We need a small quadcopter that scouts mine tunnels before people go in after a blast. It's for our own robotics team at the mine, which will build about ten a year and look after them. There is no daylight or satellite signal, the air is damp and dusty, and there's no explosive gas. It flies by itself at about 1 m/s, so it has to see the walls all round out to 10 m, know its height up to 30 m and its drift over the floor, send us a forward picture and bring its own light, with a brightness we can set. A pilot must be able to take over and stop the rotors by radio.

Aim for 1.5 kg ready to fly, and 12 minutes in the air at 240 W on average. Our chargers are for 14.8 V lithium packs. To get through the gaps, it must stay inside a 700 mm circle and 300 mm of height, propellers included. It'll land on rubble, so plan for 5 g landings and loose stones up to 40 mm. Our navigation software runs on a computer board we already stock: 86 × 57 mm, 195 g with its heat sink, four M2.5 screws on 58 × 49 mm, 5 V and 12 W.

Keep it cheap for this class of machine, because we'll lose some. Our workshop builds prototypes and instruments. There's no money for moulds, and one technician puts each craft together with hand tools and a soldering iron, so damaged pieces must be easy to swap.

**Design reasoning**

## What 12 minutes and 1.5 kg demand

240 W for 0.2 h is 48 Wh. A 14.8 V, 3.3 Ah pack holds 48.8 Wh and weighs 360 g. With the 195 g computer, over a third of the 1.5 kg is spent before there is a frame.

The mass adds up as follows: pack 360, computer 195, scanner 171, motors 184, propellers 26, arms 127, legs 55, plates 119, other sensors 64, lamps and small boards 108, fasteners and plugs 215. That is 1,624 g, and cables add an estimated 90 g. I size the loads for 1.71 kg:

- Hover: 1.71 × 9.81 / 4 = 4.2 N a rotor.
- Landing at 5 g: 84 N, or 21 N a foot when level.

## Fitting rotors into the circle

| Choice | Taken | Alternative | Why it loses |
|---|---|---|---|
| Propeller | 203 mm, on 350 × 250 mm centres | 254 mm | With the same 47 mm tip gap it needs 716 mm. Pulled in to fit, its tips pass about 6 mm from the plates' corners |
| | | 178 mm | 14% more hover power, as power goes with 1/diameter |
| Pack | 3.3 Ah | 5 Ah | About 545 g, which takes the craft to 1.9 kg |
| Arms | hollow printed boxes | flat laminate | At 50 MPa it needs 4.5 mm, and still bends about 30 mm under 21 N |
| Legs | under the motors | straight down from the lower plate | Half the stance is at most 57 mm, not 143. With the mass about 120 mm up, it tips at 25° instead of 50° |
| Scanner | on top | under the body | The legs and pack block its view |

The circle is √(350² + 250²) + 203 = 633 mm.

## Thrust, torque and current

At 50% overall efficiency, hover takes 4 × 4.2^1.5 / 0.279 / 0.5 = 247 W. Computer rail and full light bring it to about 290 W.

The motors are 2308 outrunners of 1,400 rpm/V, bought balanced, with two 4 × 9 × 4 mm ball bearings each. They give 60 / (2π × 1,400) = 6.8 mN·m an ampere, so 0.10 N·m at their rated 15 A. Hover needs about 47 W at the shaft and an estimated 9,500 rpm, which is 0.05 N·m.

The speed controller has four 31 A channels and limits the total to 56 A. That is 830 W. At 45% efficiency it gives (93 × 0.279)^⅔ = 8.8 N a rotor, 35 N in all, or 2.1 times the weight. A 60 A fuse sits in the pack's plus lead.

## A frame that takes landings

Two 1.5 mm plates lie 30 mm apart, with the arm roots between them. A foot stands 198 mm from the middle of the root screws, so the plates see 21 × 198 / 30 = 139 N in their own plane. Two screws an arm carry that in the lower plate, at 69 / (3 × 1.5) = 15 MPa of bearing pressure. Phenolic laminate bears over 100 MPa edge on, which also covers the 62 MPa of landing upright on one foot; the sideways case is to be worked out with the stronger arms. The laminate also insulates the soldered power leads.

Each arm is 22 mm wide and 30 mm deep at the root. Its chords carry 21 × 181 / 25 = 152 N on about 31 mm², or 5 MPa. The blade tips clear its top by about 9.5 mm.

Aluminium sleeves, 10 mm long, pass the motor screws' pull through 10.3 mm of nylon. The nylon is squeezed by 0.3 mm, then the sleeves stop the screws from crushing it further.

## A clear view and a quiet inertial unit

The scanner's beam lies 237 mm up, 102 mm above the propeller screws. Its head turns on its own belt drive, 66 to 18 mm, and comes complete.

The flight controller and computer share a plate on four silicone balls. The computer's mass helps to isolate the inertial unit from the rotors.

A 40 m laser range finder hangs under the left outrigger, because the sonar on the flow board can't be counted on for 30 m. The flow board looks down through the right one. The camera is on the nose. Two 10 W bars on the front arms light the way, with a dimmer knob on the rear left arm, and four small lamps light the floor.

## Ten a year without moulds

| Pieces | Material | Process | What it asks of the shape |
|---|---|---|---|
| Four plates | phenolic laminate, 1.5 mm | routed | rounded inside corners |
| Arms, legs | PA12 | powder printed | openings in the hollow arms that let powder out |
| Camera bracket, lamp holder | PETG | filament printed | one flat face for the bed |
| Deck and scanner posts | aluminium 6061-T6 | turned, tapped | plain round bar |
| Propeller washers | aluminium 5052-H32 | laser cut, tumbled, anodised | flat |
| Converter and light boards | FR4 | etched, soldered | flat, with rounded corners |
| Battery pads | foam | cut | flat |

Motors, propellers, sensors, dampers, connectors and fasteners are bought.

## Wires near blades

The phase leads leave each motor low, drop through the arm's neck and run beneath it to a three-pole plug. USB leads are tied to a deck post, the rear arm roots and the lower plate. The signal lead has a loose loop, so it doesn't bridge the dampers. The converter's input and output plugs differ and can't be swapped.

## Building and mending

Each arm is built aside with its motor and leg. The speed controller, lamps, cell alarm and camera go on the lower plate, then the arms. Power leads are soldered while the frame is open. The top plate closes it. The damped stack, deck and scanner follow, then the pack, and the propellers last.

A motor comes off with four screws, one plug and, on three of the arms, a cable tie; its leg comes off with it. With the pack, deck and damped stack off and its leads unsoldered, the 42 mm speed controller lifts out through a 46 mm window. Two straps, the XT60 plug and the balance plug release the pack; the cell alarm stays on the craft.

## Check against the brief

The model that follows doesn't have the stronger arms, the blade guards, the boards' lacquer or the second set of motor plugs named here. The arms, the guards and the pricing hold up its release.

| Target | Verdict |
|---|---|
| 1.5 kg | Missed: about 1.71 kg with cables. A question to the mine: will this, 290 W and 8 min do, all worse with guards and thicker arms, or which equipment can go? |
| 12 min | Missed: 12 min empties the pack at 240 W. At 290 W with a fifth kept for landing, about 8 min |
| 240 W | Missed: about 290 W at full light |
| 700 mm circle, 300 mm high | Met: 633 and 250 mm |
| 14.8 V packs, stocked computer | Met. The computer and the sensors it feeds take 12 + 5.4 = 17.4 W, or 3.5 A at 5 V. The speed controller's own regulator gives only 2 A, so the converter board carries a bought one of 5 A |
| Walls at 10 m, height to 30 m | To be tested in dust; the sensors are rated for 12 and 40 m |
| Drift, picture, light, 1 m/s | To be tested |
| Pilot takeover and radio stop | To be tested |
| 5 g landing | Missed on one foot, to be tested level. Level, the arms see 5 MPa. The whole load sideways on one foot would probably break an arm: an estimated 14 MPa at 20 N becomes 59 MPa, and PA12 bears about 48. The arms need thicker walls and chords; how thick, and at what mass, is to be worked out. The fluted legs would see 84 N × 80 mm / 160 mm³ = 42 MPa, and must be checked again with the added mass |
| 40 mm stones | Met: the pack's straps are the lowest part between the feet, and clear the floor by 51 mm. Hung from its lead behind the pack, the cell alarm would be only 14 mm up, so it is tied on edge under the lower plate, 64 mm up. Spare balance lead is tucked under a strap |
| Damp and dust | To be tested: boards are open, and the motors have only bearing shields. The boards need a protective lacquer, with their contacts and sensors masked |
| No moulds, hand assembly | Met |
| Easy swaps | Met for propellers, legs and motors. An arm takes longer: six screws or posts and its ties, and for a front one the light board comes off too. Missed for the speed controller, which is soldered in. A second set of motor plugs, between it and the arm roots, would free it for 4 × 2.2 = 9 g if there's room: does the mine want them, or is soldering good enough? |
| Cheap | Not shown: the parts and work must be priced before release, and set against other machines of this class |

Two more weak spots remain. The blades have no guards, and can cut a hand. Each propeller needs a guard ring, for which the tightest place, between front and rear blades, leaves (250 − 203) / 2 = 23.5 mm; what it weighs and costs in thrust is still open. A ring doesn't stop a hand from above, so nobody may reach in before the rotors are disarmed by radio. The pack lies 18 mm left to make room for the floor lamps, which alone moves the balance by 360 × 18 / 1,710 = 3.8 mm, and the rotors must trim it out.

design.py (build123d, millimetres) builds the pieces and their assembly, and ends with product, the parts list, where each made piece names the folder of its shop programs. Its other words: bodies: what moves as one, the first standing still; joins: how the copies of a body hold; joints: a tree, each at 0 in the pose drawn; holds_by: the pair that keeps a setting, or hand, or load; couples: gears, screws, belts and cables; cables: drawn only; order: each copy with the way it comes from, and how far; show: about six seconds of the product at work; carries: the load of its use; yearly: how many are made in a year; spec: the ratings, loads, sizes and flows of such a product; drives: what moves each axis; tools: tool points with their payload; balances: it walks, flies, swims or balances. Part 1 of 3:

FILE: design.py
"""Mine-scouting quadcopter. The nose points to +y and the craft's right to +x; it stands on the floor at z = 0."""

import math

from build123d import *


UP = (Align.CENTER, Align.CENTER, Align.MIN)
DOWN = (Align.CENTER, Align.CENTER, Align.MAX)
FORWARD = (Align.CENTER, Align.MIN, Align.CENTER)

# Fasteners and boards
M3, M3_CORE, M3_PITCH, M3_CLEAR, M3_CLOSE = 3, 2.5, 0.5, 3.4, 3.2
M25, M25_CLEAR = 2.5, 2.9
INSERT_D, INSERT_L = 4, 6
BOARD_T, BOARD_R, SPACER_L, WASHER_T = 1.6, 2.5, 4, 0.5
LEAD_IN = 0.3

# Rotor axes, in the order front left, front right, rear right, rear left
ROTOR_X, ROTOR_Y, PAD_Z, ARM_SWEEP = 175, 125, 99, 22
ROTORS = ["front left rotor", "front right rotor", "rear right rotor", "rear left rotor"]
CORNERS = [(-1, 1), (1, 1), (1, -1), (-1, -1)]
HEADINGS = [180 - ARM_SWEEP, ARM_SWEEP, -ARM_SWEEP, 180 + ARM_SWEEP]
SPINS = [-1, 1, -1, 1]  # 1 is anticlockwise from above
BLADE_ANGLES = [75, -15, 21, -14]

# Arm: its origin is the middle of the motor pad's top, and x points outward
ARM_L, ARM_W, ARM_WALL, ARM_WEB = 168, 22, 2.2, 1.4
ROOT_X, ROOT_TOP, ROOT_BOTTOM = -134, 21, -9
KNEE_X, KNEE_BOTTOM, WAIST_X = -109, -6, -122
NECK_X, CHIN_X, CHIN_Z, WALL_END_X = -17, -20, -16, 1
PAD_D, PAD_T, PAD_BORE = 32, 4, 8
PAD_SLEEVE_D, PAD_SLEEVE_PLAY, HEAD_POCKET_D = 4.5, 0.1, 7.5  # metal sleeves take the pull of the motor's screws
PAD_SLEEVE_L, PAD_SQUEEZE = 10, 0.3  # the nylon stands proud of the sleeves, and is clamped as the washers are drawn down on them
BOSS_D, BOSS_X, BOSS_Y, BOSS_RUN_OUT = 8, (-163, -139), 9.5, 8
FACET_DEPTH, FACET_RIM, FACET_RIB, FACET_NODES = 1, 2, 5, (-156, -131, -113, -74, -57, -28)
CHORD_W, CHORD_T, LATTICE_RIB, LATTICE_NODES = 5.5, 3, 2.6, (-134, -113, -93, -74, -57, -42)
BULKHEADS, HOLLOW_END_X = (-113, -74), -13
LEAD_SLOT_X, LEAD_SLOT = -27, (14, 8.5)  # the phase leads go down through the closed neck with their plug on
TIE_SLOT_X, TIE_SLOT_Z, TIE_SLOT, TIE_SLOT_PITCH = -125, 1, (1.6, 3.2), 5.6  # a USB lead is tied to the wall here
STUB_T, STUB_X, STUB_Z = 3.6, (-15, -7), -23
NOTCH_W, NOTCH_H = 9, 3.5  # way of the phase leads through the root
DIMMER_X, DIMMER_Z, DIMMER_SEAT_D, DIMMER_SEAT_H = -43, -3, 18, 0.4
DIMMER_BODY, DIMMER_FRAME_X, DIMMER_FRAME_T = (9.5, 9.5, 7), (-56, -31), 4
DIMMER_POCKET, DIMMER_POCKET_DEPTH = 9.8, 3  # it keys the square body

# Leg, in the arm's coordinates
LEG_W, LEG_T, LEG_TOP_X, LEG_SPLAY = 18.5, 12, 20, 16
FLUTE_W, FLUTE_DEPTH, FLUTE_PITCH = 3.8, 5.1, 5.3
FLANGE_T, FLANGE_X = PAD_SLEEVE_L + PAD_SQUEEZE - PAD_T, (1.3, 12, 23)
LEG_HEAD, LEG_HEAD_FLUTE, LEG_RIB_X, LEG_RIB_T = 18, 1.2, 2, 3.6  # the flutes run shallow where a landing bends the leg most
TAPE_T, TAPE_LONG, TAPE_SHORT = 0.3, 50, 26

# Motor 2308, bought complete and balanced: heights count from the pad
MOTOR_CROSS, MOTOR_TURN = (16, 19), 45  # four M3 on the standard 16 x 19 cross
BASE_D, BASE_TOP_D, BASE_RIM, BASE_H = 26, 23.5, 3.5, 6.5
SCALLOPS, SCALLOP_R, SCALLOP_AT = 4, 5.5, 11.8
COLLAR_D, TUBE_D, TUBE_TOP, TUBE_BORE = 12, 11, 19.5, 7.5
BEARING_BORE, BEARING_D, BEARING_W, INNER_RING_D = 4, 9, 4, 5.6  # bearing 684
STATOR_D, STATOR_H, STATOR_Z, TEETH = 23, 8, 10.5, 12
MAGNETS, MAGNET_H, MAGNET_ARC, AIR_GAP, GLUE_GAP = 14, 8, 16, 0.25, 0.02  # north and south in turn
CAN_D, CAN_BORE, CAN_Z, CAN_H = 29, 27.4, 8, 13
CAN_TOP = CAN_Z + CAN_H
SPIGOT_L, COMB_L, CAP_BORE, CAP_FLOOR = 2.3, 2, 25.4, 22.5
CAP_RIM, SEAT_D, SEAT_Z = 22.5, 18, 27.5
WINDOWS, WINDOW_R, WINDOW_W, WINDOW_ARC = 6, 10.4, 4.2, 26
SHAFT_END, SHAFT_COLLAR_D, SHAFT_BORE = -2.4, 5.5, 2
SHIM_T, CLIP_GROOVE_D, CLIP_T, CLIP_GROOVE_W = 0.5, 3.2, 0.6, 0.7  # groove for DIN 6799 3.2
CLIP_GROOVE_Z = -SHIM_T - (CLIP_T + CLIP_GROOVE_W) / 2

# Propeller 8 x 2.7 with two screws at 12
PROP_D, PROP_PITCH, HUB_D, HUB_T, PROP_SCREWS, PROP_BORE = 203, 69, 17, 3.5, 12, 4
PROP_WASHER_T, PILOT_D = 2, PROP_BORE - 0.04
SHAFT_TOP = SEAT_Z + HUB_T + PROP_WASHER_T
# radius, chord, thickness, share of the pitch angle
BLADE = [(5, 11, 2.8, 0), (11, 11.5, 2.8, 0.12), (20, 15.5, 2.2, 0.75), (32, 20.5, 1.8, 1), (45, 22, 1.5, 1),
         (62, 19.5, 1.3, 1), (80, 14.5, 1.1, 1), (94, 10, 0.9, 1), (PROP_D / 2, 6, 0.7, 1)]

# Plates
PLATE_T, PLATE_R = 1.5, 4
LOWER_Z, TOP_Z = PAD_Z + ROOT_BOTTOM - PLATE_T, PAD_Z + ROOT_TOP
TAIL = [(27, -98), (33, -86), (47, -89), (57, -63)]
NOSE = [(57, 63), (47, 89), (31, 91), (27, 116), (17, 152)]
NOSE_R, OUTRIGGER_R, LOWER_WAIST = 14, 20, (48, 50)
OUTRIGGER = [(52, -53), (52, -29), (96, -29), (96, 29), (52, 29), (52, 53)]
OUTRIGGER_ROOTS = [OUTRIGGER[1], OUTRIGGER[-2]]
NOSE_POSTS = [(-18, 116), (18, 116)]
NOSE_HOLES, NOSE_HOLE_D = [(0, 101), (-12, 128), (12, 128), (0, 142)], 6
TAIL_WINDOW_Y, TAIL_WINDOW = -70, (18, 26)
CORE_WINDOW = (46, 46)  # the speed controller comes out through it
CABLE_SLOT_Y, CABLE_SLOT = 56, (28, 9)
SIGNAL_HOLE, SIGNAL_HOLE_D, GROMMET_BORE = (-36, 0), 14, 10  # the signal lead passes with its plug on
SIGNAL_NOTCH = 14  # and is laid into the damped plate from the side

# Damped plate, flight controller and computer
DAMPER_GRID, DAMPER_GAP, DAMPER_D, DAMPER_NECK = (66, 60), 8, 13, 7
DAMPED_Z, DAMPED_PLATE, DAMPED_WINDOW = TOP_Z + PLATE_T + DAMPER_GAP, (82, 90), 20
STACK_HOLES = 30.5  # standard square of flight and speed controllers
ESC_SIDE, FC_SIDE = 42, 36
ESC_Z, FC_Z = LOWER_Z + PLATE_T + SPACER_L, DAMPED_Z + PLATE_T + SPACER_L
COMPUTER, COMPUTER_GRID, COMPUTER_GRID_Y, COMPUTER_POST_L = (56.5, 85.6), (49, 58), 10.3, 12
COMPUTER_Z = DAMPED_Z + PLATE_T + COMPUTER_POST_L
SPREADER_T, COMPUTER_BOARD_Z = 2, 5
COMPUTER_TOP = COMPUTER_BOARD_Z + BOARD_T
PORT_Y, LAN_X, USB_X, USB_Z, USB_SHELL = -45, -18, (1, 19), (10.2, 18.7), (12, 4.5, 12)  # USB-A
JACK_Y, JACK_Z, JACK_D, JACK_DEPTH = 29, 13, 5.5, 9  # 5.5 x 2.1 supply jack
HEADER_H, HEADER_PIN, HEADER_PITCH, HEADER_ROWS = 2.5, (0.64, 6), 2.54, 20
HEADER_PLUG_ROWS, HEADER_PLUG_H = 4, 14  # on the end rows, which have 5 V, ground and I2C
USB_HEADER_AT, USB_HEADER = (9, 40), (13, 4.3, 4.3)  # the computer's fifth and sixth USB 2.0 ports
# Plugs of the data leads: nose and grip, each as width, length and height
MICRO_USB = ((6.9, 5, 1.8), (10.6, 14, 6.5))  # USB micro-B
SH_4, SH_8, SH_10 = [((poles + 0.2, 3, 2), (poles + 1, 2, 2.8)) for poles in (4, 8, 10)]  # JST SH
SOCKET_Z, USB_D, THIN_USB_D, WHITE_USB_D = BOARD_T + 1.5, 3.5, 3, 3.2

# Deck and lidar
POST_D, DECK_POST_D, POST_THREAD, POST_DRILL = 6, 5, 8, 10
DECK_POST_L, DECK_GRID, DECK = 55, (90, 96), (102, 110)
DECK_Z = TOP_Z + PLATE_T + DECK_POST_L
DECK_WINDOWS = [((9, 2), (30, 44)), ((39, 14), (14, 36)), ((-33, 14), (22, 22)), (USB_HEADER_AT, (16, 12))]
LIDAR_POST_L, LIDAR_Y, LIDAR_FACING = 22, -15, -80
LIDAR_Z = DECK_Z + PLATE_T + LIDAR_POST_L
LIDAR_HOLES = [(-32, -32), (32, -32), (23, 45), (-23, 45)]
LIDAR_D, LIDAR_H, LIDAR_BASE_Z, LIDAR_BASE_TOP, HEAD_Z, HEAD_WALL, HEAD_SEAM = 79, 50, 12.6, 18, 21.5, 1.5, 0.4
LIDAR_BEARING, LIDAR_BEARING_Z = (30, 42, 7), 11  # bearing 6806
LIDAR_MOTOR_Y, BELT_D, BELT_Z, HEAD_PULLEY_D, MOTOR_PULLEY_D = 58, 2, 20, 66, 18
LIDAR_MOTOR_SCREWS, LIDAR_MOTOR_SCREW_Z = [(-13, 0), (13, 0)], 15.6
ADAPTER_AT, ADAPTER, ADAPTER_HOLES, ADAPTER_SOCKET_Y = (-18, -22), (20, 38), [(-5, -14), (-5, 6)], -14
COIL_X, COIL_R, COIL_RISE = 27, 21, 3.4  # spare length of the white lead

# Outriggers: converter and range finder on the left, flow board on the right
OUTRIGGER_BOARD_Z = TOP_Z + PLATE_T + SPACER_L
CONVERTER_X, CONVERTER, CONVERTER_GRID = -73, (42, 54), (34, 46)
CONVERTER_IN, CONVERTER_OUT = (6, -21), (-6, -21)
REGULATOR, REGULATOR_Y, REGULATOR_PINS, REGULATOR_PIN_Y = (18, 21, 9), 5, 6, -3.5  # it makes the computer's 5 V
VH_PITCH, VH_H, VH_PIN, VH_HOLE = 3.96, 13, 1.14, 1.7  # JST VH, for the pack
MC_PITCH, MC_H, MC_PIN, MC_HOLE = 3.81, 18.6, 0.8, 1.2  # pluggable terminal block, for 5 V: neither plug fits the other's socket
RANGER, RANGER_H = (20, 48, 16), 40
RANGER_SCREWS, RANGER_THREAD = 34, 8
FLOW_X, FLOW, FLOW_GRID, FLOW_WINDOW = 76, (35, 45.5), (29, 39), (20, 42)

# Lights
LIGHT_Y, LIGHT_BOARD, LIGHT_POST_L = 94, (60, 56), 8
LIGHT_Z = TOP_Z + PLATE_T + LIGHT_POST_L
LIGHT_IN, LAMP_OUT, DIMMER_IN, BAR_OUT_X = (0, -22.5), (10, -22.5), (-10.5, -22.5), 24.5
TERMINAL_PITCH, XH_PITCH, XH_H = 3.5, 2.5, 9
DRIVER, DRIVER_X, DRIVER_Y = (12.6, 22.1, 8.5), 9, 5
BAR, BAR_GLOW, BAR_X, BAR_Z, BAR_SLOPE = (200, 1.2, 15), (188, 1, 10), -20, -10, 12
BAR_HOLES, BAR_HOLE_D, PEG_D, PEG_H = 194, 3, 2.7, 2  # the bar's inner hole sits on a peg of the arm
LAMP_X, LAMP_PITCH, LAMP_D, LAMP_FLANGE_D = 31, 14, 10, 11
HOLDER, HOLDER_FLOOR, HOLDER_SCREWS, LAMP_SLOT = (15, 78, 5.5), 2, 68, (6, 52)
TIE_W, TIE_T, OUTER_TIE_X, INNER_TIE_X, INNER_BAR_TIE_X = 2.5, 1, -36, -111.5, -94
POST_TIE_Z, BAR_PLUG_AT, BAR_PLUG, BAR_PLUG_PITCH = 152, (58, 106, 81), (20, 4, 6.5), 2.5

# Camera
CAMERA_Y, CAMERA_Z, CAMERA_SCREWS, CAMERA_SCREW_Z = 166, 75, 27, 2
CAMERA_ROW, CAMERA_ROW_Z, CAMERA_SOCKET = (72, 20), 28, (30, 24)
CAMERA_PARTS = [(9, 19, 7, 10, 4), (-6, 23, 9, 9, 1.2), (-22, 23, 6, 6, 1), (22, 23, 8, 4, 1.5)]  # a socket, two chips and a crystal on its face
BRACKET_W, BRACKET_L, BRACKET_H, BRACKET_T, BRACKET_RIB = 36, 38, 17, 5, 3
BRACKET_SCREWS = [(-8, 140), (8, 140)]

# Battery and its harness; the pack lies left of the floor lamps
PACK_VOLTS = 14.8
BATTERY, BATTERY_X, BATTERY_PAD = (44, 137, 30), -18, (38, 28, 4)
BATTERY_Z = LOWER_Z - BATTERY_PAD[2] - BATTERY[2]
STRAP_Y, STRAP_W, STRAP_T, STRAP_SLOT = 35, 20, 1.5, (3, 21)
XT60_AT, XT60_TILT, XT60_L, XT60_POLES = (11, -128, 70), 17, 23, 7.2
T_PLUG_AT, T_PLUG, T_POLES = (5, -80, 107), (17, 22, 13), 7
MINUS_LEAD_X, BALANCE_D = -10, 1.4
ALARM = (13, 24, 32)
ALARM_AT, ALARM_TIE_AT = (16, 62, LOWER_Z - ALARM[1] / 2), (19, 45)  # on edge under the lower plate, right of the pack and clear of the stones
RECEIVER_AT, RECEIVER = (13, -88), (26, 16, 5)
AERIAL_D, AERIAL_ROOT, AERIAL_L, AERIAL_BEND = 1.4, 6, 35, 60
AERIALS = [(-8, 0), (8, 110)]  # place and roll, which set them at right angles to each other
MAIN_D, PHASE_D, PHASE_PITCH = 4, 2.3, 2.5
PHASE_Z = 4  # over the pad: the leads leave low through the base, clear of the turning bell
MAIN_FUSE_AT, MAIN_FUSE = (-25, -80, 68), (10, 12.5, 7)  # in the plus lead, where it leaves the pack
BRANCH_FUSE_X, BRANCH_Y, BRANCH_FUSE, BRANCH_D = -36, 10, (4, 12), 1.8  # sleeved, on the lower plate at its open side
MAIN_TIE_AT, TIE_SPAN = (5, -31), 6
LEAD_TIES = [(-45, -20), (-45, 20), (-24, 92), (45, -42)]  # under the lower plate: three on the camera's lead, one on the flow board's
MOTOR_PLUG_X, MOTOR_PLUG, MOTOR_PLUG_PITCH = -68, (22, 13.3, 5.2), 3.5  # MR30 pair

ARM_PLACES = [Pos(sx * ROTOR_X, sy * ROTOR_Y, PAD_Z) * Rot(0, 0, heading) for (sx, sy), heading in zip(CORNERS, HEADINGS)]


def grid(size, centre=(0, 0)):
    """The four corners of a rectangle, in the rotors' order."""
    return [(centre[0] + sx * size[0] / 2, centre[1] + sy * size[1] / 2) for sx, sy in CORNERS]


def seen(place, *point):
    """Where a point of a placed piece lies in the product."""
    return tuple((place * Pos(*point)).position)


def turned(points, angle):
    return [tuple(Vector(*point).rotate(Axis.Z, angle))[:2] for point in points]


def arm_top(x):
    return ROOT_TOP * min(max((x - NECK_X) / (KNEE_X - NECK_X), 0), 1)


def arm_bottom(x):
    return CHIN_Z + (KNEE_BOTTOM - CHIN_Z) * min((x - CHIN_X) / (KNEE_X - CHIN_X), 1)


BASE_HOLES = [(MOTOR_CROSS[0] / 2, 0), (0, -MOTOR_CROSS[1] / 2), (-MOTOR_CROSS[0] / 2, 0), (0, MOTOR_CROSS[1] / 2)]
PAD_HOLES = turned(BASE_HOLES, MOTOR_TURN)
LEG_HOLES, INNER_PAD_HOLES = PAD_HOLES[:2], PAD_HOLES[2:]
PROP_HOLES = [(-PROP_SCREWS / 2, 0), (PROP_SCREWS / 2, 0)]
BOSSES = [(x, y) for x in BOSS_X for y in (-BOSS_Y, BOSS_Y)]
TOP_BOSSES = [seen(place, x, y, 0)[:2] for place in ARM_PLACES for x, y in BOSSES]
LOWER_BOSSES = [seen(place, x, y, 0)[:2] for place in ARM_PLACES for x, y in BOSSES[2:]]
LIGHT_BOSSES = [TOP_BOSSES[0], TOP_BOSSES[5]]  # the light board's rear posts stand in these two
LIGHT_HOLES = LIGHT_BOSSES + NOSE_POSTS
STACK = grid((STACK_HOLES, STACK_HOLES))
COMPUTER_HOLES = grid(COMPUTER_GRID, (0, COMPUTER_GRID_Y))
CONVERTER_HOLES, FLOW_HOLES = grid(CONVERTER_GRID, (CONVERTER_X, 0)), grid(FLOW_GRID, (FLOW_X, 0))
RANGER_HOLES = [(CONVERTER_X, side * RANGER_SCREWS / 2) for side in (-1, 1)]
HOLDER_HOLES = [(LAMP_X, side * HOLDER_SCREWS / 2) for side in (-1, 1)]
LAMP_YS = [(k - 1.5) * LAMP_PITCH for k in range(4)]
LIDAR_POSTS = [(x, LIDAR_Y + y) for x, y in LIDAR_HOLES]
ADAPTER_POSTS = [(ADAPTER_AT[0] + x, ADAPTER_AT[1] + y) for x, y in ADAPTER_HOLES]
FUSE_TIES = [(BRANCH_FUSE_X, side * BRANCH_Y) for side in (-1, 1)]
TIE_HOLES = [(x + side * (TIE_SPAN + TIE_T) / 2, y) for x, y in LEAD_TIES for side in (-1, 1) if abs(x + side * TIE_SPAN / 2) < LOWER_WAIST[0]]  # or round the edge
TIE_HOLES += [(x, y + side * (TIE_SPAN + TIE_T) / 2) for x, y in FUSE_TIES for side in (-1, 1)]
TIE_HOLES += [(ALARM_TIE_AT[0] + side * (ALARM[0] - 6 + TIE_T) / 2, ALARM_TIE_AT[1]) for side in (-1, 1)]
PEG_AT = (BAR_X - BAR_HOLES / 2 * math.cos(math.radians(BAR_SLOPE)), BAR_Z + BAR_HOLES / 2 * math.sin(math.radians(BAR_SLOPE)))
LEG_WAY = Vector(math.tan(math.radians(LEG_SPLAY)), 0, -1)


# ---------------------------------------------------------------- frame

def arm_side():
    """The arm seen from the side."""
    with BuildSketch() as side:
        Polygon((-ARM_L, ROOT_BOTTOM), (ROOT_X, ROOT_BOTTOM), (WAIST_X, KNEE_BOTTOM), (KNEE_X, KNEE_BOTTOM), (CHIN_X, CHIN_Z),
                (WALL_END_X, -PAD_T - FLANGE_T), (WALL_END_X, 0), (NECK_X, 0), (KNEE_X, ROOT_TOP), (-ARM_L, ROOT_TOP), align=None)
        fillet([v for v in side.vertices() if WAIST_X - 1 < v.X < KNEE_X + 1], 30)
    return side.sketch


def struts(nodes, width):
    """A zigzag of straight ribs."""
    with BuildSketch() as ribs:
        for a, b in zip(nodes, nodes[1:]):
            with Locations(((a[0] + b[0]) / 2, (a[1] + b[1]) / 2)):
                SlotCenterToCenter(math.dist(a, b), width, rotation=math.degrees(math.atan2(b[1] - a[1], b[0] - a[0])))
    return ribs.sketch


def arm_facets():
    """The sunk triangles between the diagonal ribs of a side wall."""
    ribs = struts([(x, arm_top(x) if k % 2 else arm_bottom(x)) for k, x in enumerate(FACET_NODES)], FACET_RIB)
    with BuildSketch() as facets:
        stations = (FACET_NODES[0], KNEE_X, CHIN_X - FACET_RIM)
        Polygon(*[(x, arm_bottom(x) + FACET_RIM) for x in stations], *[(x, arm_top(x) - FACET_RIM) for x in reversed(stations)], align=None)
        add(ribs, mode=Mode.SUBTRACT)
    return facets.sketch


def arm_windows():
    """The lattice of the top and bottom chords, seen from above; the neck is closed."""
    inside = ARM_W - 2 * CHORD_W
    lattice = struts([(x, (-1) ** k * (inside + LATTICE_RIB) / 2) for k, x in enumerate(LATTICE_NODES)], LATTICE_RIB)
    with BuildSketch() as windows:
        with Locations((LATTICE_NODES[0], 0)):
            Rectangle(LATTICE_NODES[-1] - LATTICE_NODES[0], inside, align=(Align.MIN, Align.CENTER))
        add(lattice, mode=Mode.SUBTRACT)
        with Locations(*[(x, 0) for x in BULKHEADS]):
            Rectangle(ARM_WEB, ARM_W, mode=Mode.SUBTRACT)
        with Locations((-ARM_L + ARM_WEB, 0)):  # between the plates the walls bear only shear
            Rectangle(ARM_L + BOSS_X[1] - 1.5 * ARM_WEB, ARM_W - 2 * ARM_WALL, align=(Align.MIN, Align.CENTER))
        with Locations((LEAD_SLOT_X, 0)):
            RectangleRounded(*LEAD_SLOT, 1.5)
    return windows.sketch


def arm_hollow():
    """The room between the chords, seen from the side."""
    start = BOSS_X[1] + ARM_WEB / 2
    with BuildSketch() as hollow:
        Polygon((start, ROOT_BOTTOM + NOTCH_H + CHORD_T), *[(x, arm_bottom(x) + CHORD_T) for x in (KNEE_X, CHIN_X)],
                (HOLLOW_END_X, -PAD_T - FLANGE_T), *[(x, arm_top(x) - CHORD_T) for x in (HOLLOW_END_X, NECK_X, KNEE_X, start)], align=None)
        with Locations(*[(x, 0) for x in BULKHEADS]):
            Rectangle(ARM_WEB, 4 * ROOT_TOP, mode=Mode.SUBTRACT)
    return hollow.sketch


def make_arm():
    outline, facets, windows, hollow = arm_side(), arm_facets(), arm_windows(), arm_hollow()
    with BuildPart() as arm:
        extrude(Plane.XZ * outline, amount=ARM_W / 2, both=True)
        extrude(Plane.XZ * hollow, amount=ARM_W / 2 - ARM_WALL, both=True, mode=Mode.SUBTRACT)
        extrude(windows, amount=30, both=True, mode=Mode.SUBTRACT)
        for y in (-ARM_W / 2, ARM_W / 2):
            extrude(Plane.XZ.offset(y) * facets, amount=FACET_DEPTH, both=True, mode=Mode.SUBTRACT)
        with Locations((TIE_SLOT_X, 0, TIE_SLOT_Z)), GridLocations(TIE_SLOT_PITCH, 0, 2, 1):
            Box(TIE_SLOT[0], ARM_W, TIE_SLOT[1], mode=Mode.SUBTRACT)
        for side in (-1, 1):  # a peg for the lamp bar, whichever side it lies on
            with Locations(Plane((PEG_AT[0], side * (ARM_W / 2 - FACET_DEPTH), PEG_AT[1]), z_dir=(0, side, 0))):
                Cylinder(PEG_D / 2, FACET_DEPTH + PEG_H, align=UP)
        chamfer(arm.edges().group_by(Axis.Y)[0] + arm.edges().group_by(Axis.Y)[-1], LEAD_IN)
        Cylinder(PAD_D / 2, PAD_T, align=DOWN)
        with BuildSketch(Plane.XZ):  # stub foot
            Polygon((NECK_X, CHIN_Z + 1), (STUB_X[0], STUB_Z), (STUB_X[1], STUB_Z), (WALL_END_X, -PAD_T - FLANGE_T), (HOLLOW_END_X, -PAD_T - FLANGE_T - 1), align=None)
        extrude(amount=STUB_T / 2, both=True)
        with BuildSketch(Plane.XY.offset(ROOT_BOTTOM)), Locations(*BOSSES[2:]):  # the outer bosses run out into the walls
            Polygon((0, -BOSS_D / 2 + 0.2), (BOSS_RUN_OUT, -FACET_DEPTH / 4), (BOSS_RUN_OUT, FACET_DEPTH / 4), (0, BOSS_D / 2 - 0.2), align=None)
        extrude(amount=ROOT_TOP - ROOT_BOTTOM)
        with Locations(*[(x, y, ROOT_BOTTOM) for x, y in BOSSES]):
            Cylinder(BOSS_D / 2, ROOT_TOP - ROOT_BOTTOM, align=UP)
            Cylinder(M3_CLEAR / 2, ROOT_TOP - ROOT_BOTTOM, align=UP, mode=Mode.SUBTRACT)
        with Locations(*[(x, y, ROOT_TOP - INSERT_L) for x, y in BOSSES], *[(x, y, ROOT_BOTTOM) for x, y in BOSSES[2:]]):
            Cylinder(INSERT_D / 2, INSERT_L, align=UP, mode=Mode.SUBTRACT)
        mouths = arm.edges().filter_by(GeomType.CIRCLE).filter_by(lambda edge: abs(edge.radius - INSERT_D / 2) < 0.01 and edge.is_closed).group_by(Axis.Z)
        chamfer(mouths[0] + mouths[-1], LEAD_IN)
        with BuildSketch(Plane.XZ):  # way of the phase leads through the root
            Polygon((-ARM_L, ROOT_BOTTOM), (KNEE_X, ROOT_BOTTOM), (KNEE_X, KNEE_BOTTOM - 1), (WAIST_X, ROOT_BOTTOM + NOTCH_H), (-ARM_L, ROOT_BOTTOM + NOTCH_H), align=None)
        extrude(amount=NOTCH_W / 2, both=True, mode=Mode.SUBTRACT)
        Cylinder(PAD_BORE / 2, PAD_T + 1, align=DOWN, mode=Mode.SUBTRACT)  # room for the shaft's clip
        with Locations(*PAD_HOLES):
            Cylinder((PAD_SLEEVE_D + PAD_SLEEVE_PLAY) / 2, PAD_T + FLANGE_T, align=DOWN, mode=Mode.SUBTRACT)
        mouths = arm.edges().filter_by(GeomType.CIRCLE).filter_by(lambda edge: abs(2 * edge.radius - PAD_SLEEVE_D - PAD_SLEEVE_PLAY) < 0.01).group_by(Axis.Z)
        chamfer(mouths[-1], LEAD_IN)
        with BuildSketch(Plane.XY.offset(-PAD_T - FLANGE_T)):  # seats for the inner screws' washers, open to the sides
            for x, y in INNER_PAD_HOLES:
                with Locations((x, y + math.copysign(ARM_W / 4, y))):
                    SlotCenterToCenter(ARM_W / 2, HEAD_POCKET_D, rotation=90)
        extrude(amount=-FLANGE_T, mode=Mode.SUBTRACT)
    return arm.part


def make_dimmer_arm():
    plain, wall = make_arm(), Plane((DIMMER_X, ARM_W / 2 - ARM_WALL, DIMMER_Z), x_dir=(1, 0, 0), z_dir=(0, 1, 0))
    with BuildPart() as arm:
        add(plain)
        with BuildSketch(Plane.XZ.offset(ARM_W / 2)):  # the potentiometer goes in through a framed window in the other wall
            Polygon(*[(x, arm_bottom(x)) for x in DIMMER_FRAME_X], *[(x, arm_top(x)) for x in reversed(DIMMER_FRAME_X)], align=None)
        extrude(amount=-DIMMER_FRAME_T)
        with BuildSketch(wall.offset(-ARM_W / 4)):
            RectangleRounded(DIMMER_BODY[0] + 1, DIMMER_BODY[1] + 1, 1.5)
        extrude(amount=-ARM_W, mode=Mode.SUBTRACT)
        with BuildSketch(wall):  # the pocket that keeps the body from turning
            Rectangle(DIMMER_POCKET + 2 * ARM_WALL, DIMMER_POCKET + 2 * ARM_WALL)
            Rectangle(DIMMER_POCKET, DIMMER_POCKET, mode=Mode.SUBTRACT)
        extrude(amount=-DIMMER_POCKET_DEPTH)
        with Locations(wall):
            Cylinder(DIMMER_SEAT_D / 2, ARM_WALL + DIMMER_SEAT_H, align=UP)
            Cylinder(7.3 / 2, ARM_W, align=UP, mode=Mode.SUBTRACT)  # for the M7 bush
    return arm.part


def make_leg():
    with BuildPart() as leg:
        for height, depth in ((PAD_Z - PAD_T, FLUTE_DEPTH), (LEG_HEAD, LEG_HEAD_FLUTE)):
            with BuildSketch(Plane.XY.offset(-PAD_T)):
                with Locations((LEG_TOP_X, 0)):
                    RectangleRounded(LEG_W, LEG_T, 1)
                    with GridLocations(FLUTE_PITCH, LEG_T, 3, 2):
                        RectangleRounded(FLUTE_W, 2 * depth, 1, mode=Mode.SUBTRACT)
            extrude(amount=height * LEG_WAY.length, dir=LEG_WAY.normalized())
        with BuildSketch(Plane.XY.offset(-PAD_T)) as flange:  # under the motor pad, tapering into the leg
            half = [(FLANGE_X[0], ARM_W / 2), (FLANGE_X[1], ARM_W / 2), (FLANGE_X[2], LEG_T / 2 - LEG_HEAD_FLUTE)]
            Polygon(*[(x, -y) for x, y in half], *reversed(half), align=None)
            fillet(flange.vertices().group_by(Axis.X)[1], 8)
            with Locations(*LEG_HOLES):
                Circle((PAD_SLEEVE_D + PAD_SLEEVE_PLAY) / 2, mode=Mode.SUBTRACT)
        extrude(amount=-FLANGE_T)
        with BuildSketch(Plane.XZ):  # rib between the screws
            under = -PAD_T - FLANGE_T
            Polygon((LEG_RIB_X, under), (FLANGE_X[2], under - LEG_HEAD / 2), (FLANGE_X[2], under), align=None)
        extrude(amount=LEG_RIB_T / 2, both=True)
    return leg.part


def leg_tape(height):
    foot = Vector(LEG_TOP_X, 0, -PAD_T) + LEG_WAY * (PAD_Z - PAD_T - TAPE_T)
    with BuildPart() as tape:
        with BuildSketch(Plane(foot)):
            RectangleRounded(LEG_W + 2 * TAPE_T, LEG_T + 2 * TAPE_T, 1 + TAPE_T)
            RectangleRounded(LEG_W, LEG_T, 1, mode=Mode.SUBTRACT)
        extrude(amount=height * LEG_WAY.length, dir=-LEG_WAY.normalized())
    return tape.part


def make_long_leg_tape():
    return leg_tape(TAPE_LONG)


def make_short_leg_tape():
    return leg_tape(TAPE_SHORT)


def plate_outline(waist):
    """A frame plate from its tail to its nose tongue, alike on both sides."""
    half = TAIL + waist + NOSE
    with BuildSketch() as outline:
        Polygon(*half, *[(-x, y) for x, y in reversed(half)], align=None)
        for corner in half[:-1]:
            pair = [v for v in outline.vertices() if math.dist((abs(v.X), v.Y), corner) < 0.01]
            fillet(pair, OUTRIGGER_R if corner in OUTRIGGER_ROOTS else PLATE_R)
        fillet(outline.vertices().group_by(Axis.Y)[-1], NOSE_R)
        with Locations((0, TAIL_WINDOW_Y)):
            RectangleRounded(*TAIL_WINDOW, PLATE_R, mode=Mode.SUBTRACT)
    return outline.sketch


def make_lower_plate():
    outline = plate_outline([(LOWER_WAIST[0], -LOWER_WAIST[1]), LOWER_WAIST])
    with BuildPart() as plate:
        with BuildSketch():
            add(outline)
            with Locations(*LOWER_BOSSES, *NOSE_POSTS, *STACK, *HOLDER_HOLES, *BRACKET_SCREWS, *TIE_HOLES):
                Circle(M3_CLEAR / 2, mode=Mode.SUBTRACT)
            with Locations(*grid((BATTERY[0] + STRAP_T, 2 * STRAP_Y), (BATTERY_X, 0))):
                SlotOverall(STRAP_SLOT[1], STRAP_SLOT[0], rotation=90, mode=Mode.SUBTRACT)
            with Locations((LAMP_X, 0)):  # the floor lamps' leads come up here
                SlotOverall(LAMP_SLOT[1], LAMP_SLOT[0], rotation=90, mode=Mode.SUBTRACT)
            with Locations((0, 0), (0, -TAIL_WINDOW_Y), (0, LIGHT_Y + 3)):  # air for the speed controller
                Circle(DAMPED_WINDOW / 2, mode=Mode.SUBTRACT)
        extrude(amount=PLATE_T)
    return plate.part


def make_top_plate():
    outline = plate_outline(OUTRIGGER)
    with BuildPart() as plate:
        with BuildSketch():
            add(outline)
            with Locations(*TOP_BOSSES, *NOSE_POSTS, *grid(DECK_GRID), *CONVERTER_HOLES, *FLOW_HOLES, *RANGER_HOLES):
                Circle(M3_CLEAR / 2, mode=Mode.SUBTRACT)
            with Locations(*grid(DAMPER_GRID)):
                Circle(DAMPER_NECK / 2, mode=Mode.SUBTRACT)
            with Locations(*NOSE_HOLES):
                Circle(NOSE_HOLE_D / 2, mode=Mode.SUBTRACT)
            with Locations(SIGNAL_HOLE):
                Circle(SIGNAL_HOLE_D / 2, mode=Mode.SUBTRACT)
            with Locations(MAIN_TIE_AT), GridLocations(2 * MAIN_D + TIE_T, 0, 2, 1):  # for the main leads' tie
                Circle(M3_CLEAR / 2, mode=Mode.SUBTRACT)
            with Locations((0, CABLE_SLOT_Y)):
                SlotOverall(*CABLE_SLOT, mode=Mode.SUBTRACT)
            with Locations((FLOW_X, 0)):
                RectangleRounded(*FLOW_WINDOW, PLATE_R, mode=Mode.SUBTRACT)
            RectangleRounded(*CORE_WINDOW, 2 * PLATE_R, mode=Mode.SUBTRACT)
        extrude(amount=PLATE_T)
    return plate.part


def make_damped_plate():
    with BuildPart() as plate:
        with BuildSketch():
            RectangleRounded(*DAMPED_PLATE, 2 * PLATE_R)
            with Locations(*grid(DAMPER_GRID)):
                Circle(DAMPER_NECK / 2, mode=Mode.SUBTRACT)
            with Locations(*STACK):
                Circle(M3_CLEAR / 2, mode=Mode.SUBTRACT)
            with Locations(*COMPUTER_HOLES):
                Circle(M25_CLEAR / 2, mode=Mode.SUBTRACT)
            with Locations((-DAMPED_PLATE[0] / 2, SIGNAL_HOLE[1])):
                SlotOverall(2 * SIGNAL_NOTCH, SIGNAL_NOTCH, mode=Mode.SUBTRACT)
            with GridLocations(0, DAMPER_GRID[1] + 2, 1, 2):
                SlotOverall(FC_SIDE, DAMPED_WINDOW - 4, mode=Mode.SUBTRACT)
            Circle(DAMPED_WINDOW / 2, mode=Mode.SUBTRACT)
        extrude(amount=PLATE_T)
    return plate.part


def make_deck():
    with BuildPart() as deck:
        with BuildSketch():
            RectangleRounded(*DECK, 1.5 * PLATE_R)
            with Locations(*grid(DECK_GRID), *LIDAR_POSTS, *ADAPTER_POSTS):
                Circle(M3_CLEAR / 2, mode=Mode.SUBTRACT)
            for centre, size in DECK_WINDOWS:  # for the computer's warm air and the lidar's cable
                with Locations(centre):
                    RectangleRounded(*size, PLATE_R, mode=Mode.SUBTRACT)
        extrude(amount=PLATE_T)
    return deck.part


def round_post(d, length):
    """An aluminium post, tapped M3 at both ends."""
    point = M3_CORE / 2 / math.tan(math.radians(59))
    with BuildPart() as post:
        with BuildSketch(Plane.XZ):
            Rectangle(d / 2, length, align=Align.MIN)
            for end, way in ((0, 1), (length, -1)):
                bore = [(0, 0), (M3 / 2, 0), (M3 / 2, POST_THREAD), (M3_CORE / 2, POST_THREAD), (M3_CORE / 2, POST_DRILL), (0, POST_DRILL + point)]
                Polygon(*[(r, end + way * z) for r, z in bore[::way]], align=None, mode=Mode.SUBTRACT)
        revolve(axis=Axis.Z)
        chamfer(post.edges().filter_by(GeomType.CIRCLE).group_by(SortBy.RADIUS)[-1], LEAD_IN)
    return post.part


def make_deck_post():
    return round_post(DECK_POST_D, DECK_POST_L)


def make_lidar_post():
    return round_post(POST_D, LIDAR_POST_L)


def make_damper():
    flange, lip = DAMPER_NECK / 2 + 1.5, 1.5
    with BuildPart() as damper:
        with BuildSketch(Plane.XZ):
            with BuildLine():
                Polyline((flange, 0), (DAMPER_NECK / 2, 0), (DAMPER_NECK / 2, -PLATE_T), (flange - 0.7, -PLATE_T), (flange - 1.5, -PLATE_T - lip), (2, -PLATE_T - lip), (2, 1))
                ThreePointArc((2, 1), (DAMPER_D / 2 - 1.6, DAMPER_GAP / 2), (2, DAMPER_GAP - 1))
                top = DAMPER_GAP + PLATE_T
                Polyline((2, DAMPER_GAP - 1), (2, top + lip), (flange - 1.5, top + lip), (flange - 0.7, top), (DAMPER_NECK / 2, top), (DAMPER_NECK / 2, DAMPER_GAP), (flange, DAMPER_GAP))
                ThreePointArc((flange, DAMPER_GAP), (DAMPER_D / 2, DAMPER_GAP / 2), (flange, 0))
            make_face()
        revolve(axis=Axis.Z)
    return damper.part


def make_camera_bracket():
    """Its origin lies under the lower plate, on the face that carries the camera."""
    with BuildPart() as bracket:
        with BuildSketch():
            RectangleRounded(BRACKET_W, BRACKET_L, 1.5, align=(Align.CENTER, Align.MAX))
            with Locations(*[(x, y - CAMERA_Y) for x, y in BRACKET_SCREWS]):
                Circle(M3_CLEAR / 2, mode=Mode.SUBTRACT)
        extrude(amount=-BRACKET_T)
        with BuildSketch():
            RectangleRounded(BRACKET_W, BRACKET_T, 1.5, align=(Align.CENTER, Align.MAX))
        extrude(amount=-BRACKET_H)
        with BuildSketch(Plane.YZ):  # gusset
            Polygon((-BRACKET_T, -BRACKET_T), (-BRACKET_L, -BRACKET_T), (-BRACKET_T, -BRACKET_H), align=None)
        extrude(amount=BRACKET_RIB / 2, both=True)
        with Locations(Plane.XZ), Locations((0, CAMERA_Z + CAMERA_SCREW_Z - LOWER_Z)), GridLocations(CAMERA_SCREWS, 0, 2, 1):
            Cylinder(M3_CLEAR / 2, BRACKET_T, align=UP, mode=Mode.SUBTRACT)
    return bracket.part


def make_lamp_holder():
    with BuildPart() as holder:
        with BuildSketch():
            SlotOverall(HOLDER[1], HOLDER[0], rotation=90)
            with GridLocations(0, HOLDER_SCREWS, 1, 2):
                Circle(M3_CLEAR / 2, mode=Mode.SUBTRACT)
            with Locations(*[(0, y) for y in LAMP_YS]):
                Circle(LAMP_D / 2 + 0.1, mode=Mode.SUBTRACT)
        extrude(amount=HOLDER[2])
        with BuildSketch(Plane.XY.offset(HOLDER_FLOOR)):
            SlotCenterToCenter(LAMP_YS[-1] - LAMP_YS[0], LAMP_FLANGE_D + 0.6, rotation=90)
        extrude(amount=HOLDER[2], mode=Mode.SUBTRACT)
    return holder.part


def make_battery_pad():
    with BuildPart() as pad:
        with BuildSketch():
            RectangleRounded(*BATTERY_PAD[:2], PLATE_R)
        extrude(amount=BATTERY_PAD[2])
    return pad.part


# ---------------------------------------------------------------- motor, bought complete, and propeller

def revolved(*profile):
    """A turned body from its half section, given as (radius, z)."""
    with BuildPart() as body:
        with BuildSketch(Plane.XZ):
            Polygon(*profile, align=None)
        revolve(axis=Axis.Z)
    return body.part


def ring(bore, outside, height):
    with BuildPart() as body:
        with BuildSketch():
            Circle(outside / 2)
            Circle(bore / 2, mode=Mode.SUBTRACT)
        extrude(amount=height)
    return body.part


def make_motor_base():
    seat, tube, c = BEARING_D / 2, TUBE_D / 2, LEAD_IN
    blank = revolved((seat + c, 0), (BASE_D / 2 - c, 0), (BASE_D / 2, c), (BASE_D / 2, BASE_RIM), (BASE_TOP_D / 2, BASE_H), (COLLAR_D / 2, BASE_H),
                     (COLLAR_D / 2, STATOR_Z), (tube, STATOR_Z), (tube, TUBE_TOP - c), (tube - c, TUBE_TOP), (seat + c, TUBE_TOP), (seat, TUBE_TOP - c),
                     (seat, TUBE_TOP - BEARING_W), (TUBE_BORE / 2, TUBE_TOP - BEARING_W), (TUBE_BORE / 2, BEARING_W), (seat, BEARING_W), (seat, c))
    with BuildPart() as base:
        add(blank)
        with PolarLocations(SCALLOP_AT, SCALLOPS, start_angle=180 / SCALLOPS):  # air comes in here, and the leads go out through one
            Cylinder(SCALLOP_R, BASE_H, align=UP, mode=Mode.SUBTRACT)
        with Locations(*BASE_HOLES):
            Cylinder(M3 / 2, BASE_H, align=UP, mode=Mode.SUBTRACT)
    return base.part


def make_bell_cap():
    spigot, foot, bore, c = CAN_BORE / 2, CAN_TOP - SPIGOT_L, BEARING_BORE / 2, LEAD_IN
    blank = revolved((bore + c, CAP_FLOOR), (CAP_BORE / 2, CAP_FLOOR), (CAP_BORE / 2, foot), (spigot, foot), (spigot, CAN_TOP),
                     (CAN_D / 2, CAN_TOP), (CAN_D / 2, CAP_RIM), (SEAT_D / 2, SEAT_Z), (bore, SEAT_Z), (bore, CAP_FLOOR + c))
    with BuildPart() as finger:
        with BuildSketch(Plane.XZ.rotated((0, 0, MAGNET_ARC))), Locations((CAP_BORE / 2, foot)):
            Rectangle(spigot - CAP_BORE / 2, COMB_L, align=(Align.MIN, Align.MAX))
        revolve(axis=Axis.Z, revolution_arc=360 / MAGNETS - MAGNET_ARC)
    with BuildPart() as cap:
        add(blank)
        with PolarLocations(0, MAGNETS):  # the comb that spaces the magnets
            add(finger.part)
        with BuildSketch(Plane.XY.offset(CAP_FLOOR - 1)):
            for k in range(WINDOWS):
                with BuildLine(mode=Mode.PRIVATE) as middle:
                    CenterArc((0, 0), WINDOW_R, (k + 0.5) * 360 / WINDOWS - WINDOW_ARC / 2, WINDOW_ARC)
                SlotArc(middle.wire(), WINDOW_W)
        extrude(amount=SEAT_Z - CAP_FLOOR + 1, mode=Mode.SUBTRACT)
        with Locations(*[(x, y, CAP_FLOOR) for x, y in PROP_HOLES]):
            Cylinder(M3 / 2, SEAT_Z - CAP_FLOOR, align=UP, mode=Mode.SUBTRACT)
    return cap.part


def make_rotor_ring():
    with BuildPart() as can:
        with BuildSketch():
            Circle(CAN_D / 2)
            Circle(CAN_BORE / 2, mode=Mode.SUBTRACT)
        extrude(amount=CAN_H)
        chamfer(can.faces().sort_by(Axis.Z)[-1].inner_wires()[0].edges(), LEAD_IN)
    return can.part


def make_motor_shaft():
    journal, bore, pilot = BEARING_BORE / 2, SHAFT_BORE / 2, PILOT_D / 2
    collar, groove, c = SHAFT_COLLAR_D / 2, CLIP_GROOVE_D / 2, LEAD_IN
    with BuildPart() as shaft:
        with BuildSketch(Plane.XZ):
            Polygon((bore, SHAFT_END), (journal - c, SHAFT_END), (journal, SHAFT_END + c), (journal, TUBE_TOP), (collar, TUBE_TOP), (collar, CAP_FLOOR),
                    (journal, CAP_FLOOR), (journal, SEAT_Z - c), (pilot, SEAT_Z), (pilot, SHAFT_TOP - c), (pilot - c, SHAFT_TOP), (bore, SHAFT_TOP), align=None)
            with Locations((groove, CLIP_GROOVE_Z)):
                Rectangle(1, CLIP_GROOVE_W, align=Align.MIN, mode=Mode.SUBTRACT)
        revolve(axis=Axis.Z)
    return shaft.part


def make_propeller_washer():
    with BuildPart() as washer:
        with BuildSketch():
            Circle(SEAT_D / 2 + 0.5)
            Circle(PROP_BORE / 2 + 0.15, mode=Mode.SUBTRACT)
            with Locations(*PROP_HOLES):
                Circle(M3_CLEAR / 2, mode=Mode.SUBTRACT)
        extrude(amount=PROP_WASHER_T)
    return washer.part


def make_stator_core():
    with BuildPart() as core:
        with BuildSketch():
            Circle(STATOR_D / 2)
            Circle(STATOR_D / 2 - 0.9, mode=Mode.SUBTRACT)
            with PolarLocations(STATOR_D / 2, TEETH, start_angle=180 / TEETH):  # slot openings between the pole shoes
                Rectangle(3, 1.3, mode=Mode.SUBTRACT)
            with PolarLocations(8.8, TEETH):
                Rectangle(4.4, 1.9)
            Circle(7)
            Circle(TUBE_D / 2 + GLUE_GAP, mode=Mode.SUBTRACT)
        extrude(amount=STATOR_H)
        chamfer(core.edges().filter_by(GeomType.CIRCLE).group_by(SortBy.RADIUS)[0], LEAD_IN)
    return core.part


def make_stator_windings():
    with BuildPart() as coil:
        with BuildSketch(Plane.YZ.offset(7.2)), Locations((0, STATOR_H / 2)):
            RectangleRounded(3.7, STATOR_H + 4.2, 1.6)
            Rectangle(1.9, STATOR_H, mode=Mode.SUBTRACT)
        extrude(amount=3.2)
    with BuildPart() as windings:
        with BuildSketch(Plane.XY.offset(-1.6)):  # the links from coil to coil
            Circle(7.6)
            Circle(6.6, mode=Mode.SUBTRACT)
        extrude(amount=1)
        with PolarLocations(0, TEETH):
            add(coil.part)
    return windings.part


def make_magnet():
    inner = STATOR_D / 2 + AIR_GAP
    with BuildPart() as magnet:
        with BuildSketch(Plane.XZ), Locations((inner, 0)):
            Rectangle(CAN_BORE / 2 - GLUE_GAP - inner, MAGNET_H, align=Align.MIN)
        revolve(axis=Axis.Z, revolution_arc=MAGNET_ARC)
    return magnet.part


def make_bearing_inner_ring():
    bore, outer, c = BEARING_BORE / 2, INNER_RING_D / 2, 0.2
    return revolved((bore + c, 0), (outer, 0), (outer, BEARING_W), (bore + c, BEARING_W), (bore, BEARING_W - c), (bore, c))


def make_bearing_outer_ring():
    inner, land, outer, c = INNER_RING_D / 2 + 0.05, TUBE_BORE / 2, BEARING_D / 2, 0.2
    return revolved((inner, 0.3), (land, 0.3), (land, 0), (outer - c, 0), (outer, c), (outer, BEARING_W - c), (outer - c, BEARING_W), (land, BEARING_W),
                    (land, BEARING_W - 0.3), (inner, BEARING_W - 0.3))


def make_shaft_washer():
    return ring(BEARING_BORE + 0.1, INNER_RING_D + 1, SHIM_T)


def make_shaft_clip():
    with BuildPart() as clip:
        with BuildSketch():
            Circle(3.5)
            Circle(CLIP_GROOVE_D / 2, mode=Mode.SUBTRACT)
            Polygon((0, -1.35), (3.5, -1.35), (3.5, 1.35), (0, 1.35), align=None, mode=Mode.SUBTRACT)
        extrude(amount=CLIP_T)
    return clip.part


def propeller(spin):
    """Two twisted, cambered blades on a flat hub; the leading edge is the higher one."""
    with BuildPart() as blade:
        for radius, chord, thick, share in BLADE:
            angle = share * math.degrees(math.atan(PROP_PITCH / (2 * math.pi * radius)))
            camber = 0.035 * chord * share
            with BuildSketch(Plane.YZ.offset(radius).shift_origin((radius, 0, HUB_T / 2)).rotated((spin * angle, 0, 0))):
                with BuildLine():
                    nose, tail = (spin * chord / 2, 0), (-spin * chord / 2, 0)
                    for side in (1, -1):
                        Spline(nose, *[(spin * chord * u, camber * c + side * thick * t) for u, c, t in ((0.42, 0.4, 0.33), (0.18, 1, 0.5), (-0.2, 0.8, 0.36))], tail)
                make_face()
        loft()
    with BuildPart() as prop:
        Cylinder(HUB_D / 2, HUB_T, align=UP)
        with PolarLocations(0, 2):
            add(blade.part)
        Cylinder(PROP_BORE / 2, HUB_T, align=UP, mode=Mode.SUBTRACT)
        with Locations(*PROP_HOLES):
            Cylinder(M3_CLOSE / 2, HUB_T, align=UP, mode=Mode.SUBTRACT)
    return prop.part


def make_clockwise_propeller():
    return propeller(-1)


def make_anticlockwise_propeller():
    return propeller(1)

# ---------------------------------------------------------------- lidar, bought complete; its origin is the head's axis under its board

def make_lidar_base():
    with BuildPart() as base:
        with BuildSketch(Plane.XY.offset(LIDAR_BASE_Z)) as outline:
            with Locations(*LIDAR_HOLES):
                Circle(4.5)
            with Locations((0, LIDAR_MOTOR_Y)):
                Circle(17)
            make_hull()
            Circle(LIDAR_D / 2)
        extrude(amount=LIDAR_BASE_TOP - LIDAR_BASE_Z)
        with Locations((0, 0, LIDAR_BEARING_Z - 1.5)):
            Cylinder(LIDAR_BEARING[1] / 2 + 2, LIDAR_BASE_Z - LIDAR_BEARING_Z + 1.5, align=UP)
            Cylinder(LIDAR_BEARING[1] / 2 - 2, LIDAR_BASE_TOP, align=UP, mode=Mode.SUBTRACT)
        with Locations((0, 0, LIDAR_BEARING_Z)):
            Cylinder(LIDAR_BEARING[1] / 2, LIDAR_BEARING[2], align=UP, mode=Mode.SUBTRACT)
        with Locations(*LIDAR_HOLES):
            Cylinder(M3_CLOSE / 2, LIDAR_BASE_TOP, align=UP, mode=Mode.SUBTRACT)
        with Locations((0, LIDAR_MOTOR_Y, LIDAR_BASE_TOP)):
            Cylinder(MOTOR_PULLEY_D / 2 + 0.5, LIDAR_BASE_TOP, align=DOWN, mode=Mode.SUBTRACT)
            with Locations(*LIDAR_MOTOR_SCREWS):
                CounterBoreHole(M25_CLEAR / 2, 2.5, LIDAR_BASE_TOP - LIDAR_MOTOR_SCREW_Z)
    return base.part


def make_lidar_spacer():
    return ring(M3_CLOSE, POST_D, LIDAR_BASE_Z - BOARD_T)


def make_lidar_board():
    with BuildPart() as board:
        with BuildSketch():
            with Locations(*LIDAR_HOLES):
                Circle(4.5)
            with GridLocations(LIDAR_D - 12, 0, 2, 1):
                Circle(5)
            make_hull()
            with Locations((0, LIDAR_MOTOR_Y)):
                Circle(18, mode=Mode.SUBTRACT)
            with Locations(*LIDAR_HOLES):
                Circle(M3_CLOSE / 2, mode=Mode.SUBTRACT)
        extrude(amount=BOARD_T)
        with Locations((ADAPTER_AT[0], 22, 0)):  # socket for the adapter's lead
            Box(18, 6, 6, align=DOWN)
        with Locations((0, 0, BOARD_T)):  # receiver of the optical link
            Cylinder(2.5, 4, align=UP)
    return board.part


def make_lidar_coil():
    return ring(LIDAR_BEARING[0] + 1, LIDAR_BEARING[0] + 6, 6)


def make_lidar_bearing_outer_ring():
    return ring(sum(LIDAR_BEARING[:2]) / 2 - 1.8, LIDAR_BEARING[1], LIDAR_BEARING[2])


def make_lidar_bearing_inner_ring():
    return ring(LIDAR_BEARING[0], sum(LIDAR_BEARING[:2]) / 2 - 2, LIDAR_BEARING[2])


def make_lidar_head():
    """The turning cover with its hub and belt groove; the window looks along +x."""
    hub, rim, floor = LIDAR_BEARING[0] / 2, HEAD_PULLEY_D / 2, LIDAR_BASE_TOP + 0.6
    blank = revolved((hub - 2, 4), (hub, 4), (hub, LIDAR_BASE_TOP), (hub + 1.5, LIDAR_BASE_TOP), (hub + 1.5, floor), (rim, floor), (rim, HEAD_Z), (LIDAR_D / 2, HEAD_Z),
                     (LIDAR_D / 2, LIDAR_H), (0, LIDAR_H), (0, LIDAR_H - HEAD_WALL), (LIDAR_D / 2 - HEAD_WALL, LIDAR_H - HEAD_WALL),
                     (LIDAR_D / 2 - HEAD_WALL, HEAD_Z + HEAD_WALL), (hub - 2, HEAD_Z + HEAD_WALL))
    with BuildPart() as head:
        add(blank)
        fillet(head.edges().filter_by(GeomType.CIRCLE).sort_by(Axis.Z)[-1], 1.4)
        with Locations((0, 0, BELT_Z)):
            Torus(rim, BELT_D / 2, mode=Mode.SUBTRACT)
        with BuildSketch(Plane.XZ), Locations((LIDAR_D / 2, HEAD_Z + HEAD_WALL)):  # seam between cover and floor
            Rectangle(2 * HEAD_SEAM, HEAD_SEAM)
        revolve(axis=Axis.Z, mode=Mode.SUBTRACT)
        with BuildSketch(Plane.YZ.offset(LIDAR_D / 2 - 5)) as window:  # the camera's window
            with Locations((0, LIDAR_H - 13)):
                Polygon((-7, -5.5), (7, -9), (7, 9), (-7, 5.5), align=None)
            fillet(window.vertices(), 2.5)
        extrude(amount=6, mode=Mode.SUBTRACT)
        with BuildSketch(Plane.YZ.rotated((0, 0, 46)).offset(LIDAR_D / 2 - 5)), Locations((0, LIDAR_H - 13)):  # the laser's
            Circle(3.5)
        extrude(amount=6, mode=Mode.SUBTRACT)
    return head.part


def make_lidar_optics():
    """Camera and laser on their board, inside the head."""
    floor, reach = HEAD_Z + HEAD_WALL, LIDAR_D / 2 - 4
    with BuildPart() as optics:
        with Locations((0, 0, floor)):
            Cylinder(reach - 2, BOARD_T, align=UP)
        for angle, d in ((0, 14), (46, 6)):
            with BuildSketch(Plane.YZ.rotated((0, 0, angle)).offset(reach - 14)), Locations((0, LIDAR_H - 13)):
                Circle(d / 2)
            extrude(amount=14)
            with PolarLocations(reach - 12, 1, start_angle=angle), Locations((0, 0, floor)):
                Box(6, d + 2, LIDAR_H - floor - 4, align=UP)
    return optics.part


def make_lidar_motor():
    with BuildPart() as motor:
        Cylinder(16, LIDAR_BASE_Z, align=UP)
        fillet(motor.edges().sort_by(Axis.Z)[0], 1)
        with Locations((0, 0, LIDAR_BASE_Z)):
            Cylinder(1.05, 6, align=DOWN, mode=Mode.SUBTRACT)
            with Locations(*LIDAR_MOTOR_SCREWS):
                Cylinder(M25 / 2, 4, align=DOWN, mode=Mode.SUBTRACT)
        with Locations((0, -10, 0)), GridLocations(6, 0, 2, 1):  # solder tags
            Box(2, 0.5, 4, align=DOWN)
    return motor.part


def make_lidar_pulley():
    with BuildPart() as pulley:
        with Locations((0, 0, BELT_Z)):
            Cylinder(MOTOR_PULLEY_D / 2, 3)
            Torus(MOTOR_PULLEY_D / 2, BELT_D / 2, mode=Mode.SUBTRACT)
            Cylinder(1, BELT_Z - LIDAR_BASE_Z + 5.9, align=DOWN)
    return pulley.part


def make_lidar_belt():
    big, small = HEAD_PULLEY_D / 2, MOTOR_PULLEY_D / 2
    slope = math.asin((big - small) / LIDAR_MOTOR_Y)
    a, b = (big * math.cos(slope), big * math.sin(slope)), (small * math.cos(slope), LIDAR_MOTOR_Y + small * math.sin(slope))
    with BuildPart() as belt:
        with BuildLine() as middle:
            Line(a, b)
            ThreePointArc(b, (0, LIDAR_MOTOR_Y + small), (-b[0], b[1]))
            Line((-b[0], b[1]), (-a[0], a[1]))
            ThreePointArc((-a[0], a[1]), (0, -big), a)
        with BuildSketch(Plane(origin=(*a, 0), z_dir=(-math.sin(slope), math.cos(slope), 0))):
            Circle(BELT_D / 2)
        sweep(path=middle.wire())
    return belt.part


# ---------------------------------------------------------------- boards and sensors

def board(size, holes, parts=(), hole_d=M3_CLOSE, sockets=()):
    """A circuit board; parts are (x, y, width, length, height) on its top, sockets the place and the sizes of a plug."""
    with BuildPart() as card:
        with BuildSketch():
            RectangleRounded(*size, BOARD_R)
            with Locations(*holes):
                Circle(hole_d / 2, mode=Mode.SUBTRACT)
        extrude(amount=BOARD_T)
        for x, y, width, length, height in parts:
            with Locations((x, y, BOARD_T)):
                Box(width, length, height, align=UP)
        for place, (nose, _) in sockets:
            with Locations(place):
                Box(*nose, align=FORWARD, mode=Mode.SUBTRACT)
    return card.part


def make_converter_board():
    blank = board(CONVERTER, grid(CONVERTER_GRID))
    with BuildPart() as card:
        add(blank)
        for place, pitch, hole in ((CONVERTER_IN, VH_PITCH, VH_HOLE), (CONVERTER_OUT, MC_PITCH, MC_HOLE)):
            with Locations(place), GridLocations(pitch, 0, 2, 1):
                Cylinder(hole / 2, BOARD_T, align=UP, mode=Mode.SUBTRACT)
        with Locations((0, REGULATOR_PIN_Y)), GridLocations(HEADER_PITCH, 0, REGULATOR_PINS, 1):
            Cylinder(MC_HOLE / 2, BOARD_T, align=UP, mode=Mode.SUBTRACT)
    return card.part


def make_light_board():
    return board(LIGHT_BOARD, [(x, y - LIGHT_Y) for x, y in LIGHT_HOLES])


PHASE_PADS, PHASE_PAD_Y, ESC_POLES, ESC_TOP = (2.2, 5.5, 8.8), 19, [(17, 5), (17, -5)], 3.5
PAD_H, BRANCH_PAD_X, BRANCH_PAD_YS = 0.5, -18.5, (10.4, 7)  # the pack's plus and minus: the converter's toward the tail, the light board's toward the nose
ESC_SOCKET, FC_SOCKET = [Pos(-side / 2, 0, SOCKET_Z) * Rot(0, 0, -90) for side in (ESC_SIDE, FC_SIDE)]
FC_USB, FC_RADIO, FLOW_USB = Pos(6, -FC_SIDE / 2, SOCKET_Z), Pos(-5, -FC_SIDE / 2, SOCKET_Z), Pos(0, -FLOW[1] / 2, SOCKET_Z)
ADAPTER_USB = Pos(ADAPTER[0] / 2, ADAPTER_SOCKET_Y, SOCKET_Z) * Rot(0, 0, 90)


def make_speed_controller():
    pads = [(sx * x, sy * PHASE_PAD_Y, 2.6, 4, PAD_H) for sx, sy in CORNERS for x in PHASE_PADS]
    pads += [(BRANCH_PAD_X, side * y, 4, 2.6, PAD_H) for side in (-1, 1) for y in BRANCH_PAD_YS]
    parts = [(0, 1, 22, 12, ESC_TOP), (-18, 0, 6, 10, 3), *[(x, y, 7, 6, ESC_TOP) for x, y in ESC_POLES], (0, -10.5, 6, 6, 3)]  # the last is the regulator's coil
    return board((ESC_SIDE, ESC_SIDE), STACK, parts + pads, sockets=[(ESC_SOCKET, SH_8)])


def make_flight_controller():
    parts = [(0, 3, 7, 7, 1.5), (8, -4, 4, 4, 1), (6, -15, 8, 6, 3), (-5, -15, 6, 6, 3), (-15, 0, 6, 10, 3), (14, 2, 5, 14, 2.5)]
    return board((FC_SIDE, FC_SIDE), STACK, parts, sockets=[(FC_SOCKET, SH_8), (FC_USB, MICRO_USB), (FC_RADIO, SH_4)])


def make_lidar_adapter():
    return board(ADAPTER, ADAPTER_HOLES, [(6, ADAPTER_SOCKET_Y, 8, 8, 3), (0, 16, 18, 6, 6), (4, 0, 5, 5, 1)], sockets=[(ADAPTER_USB, MICRO_USB)])
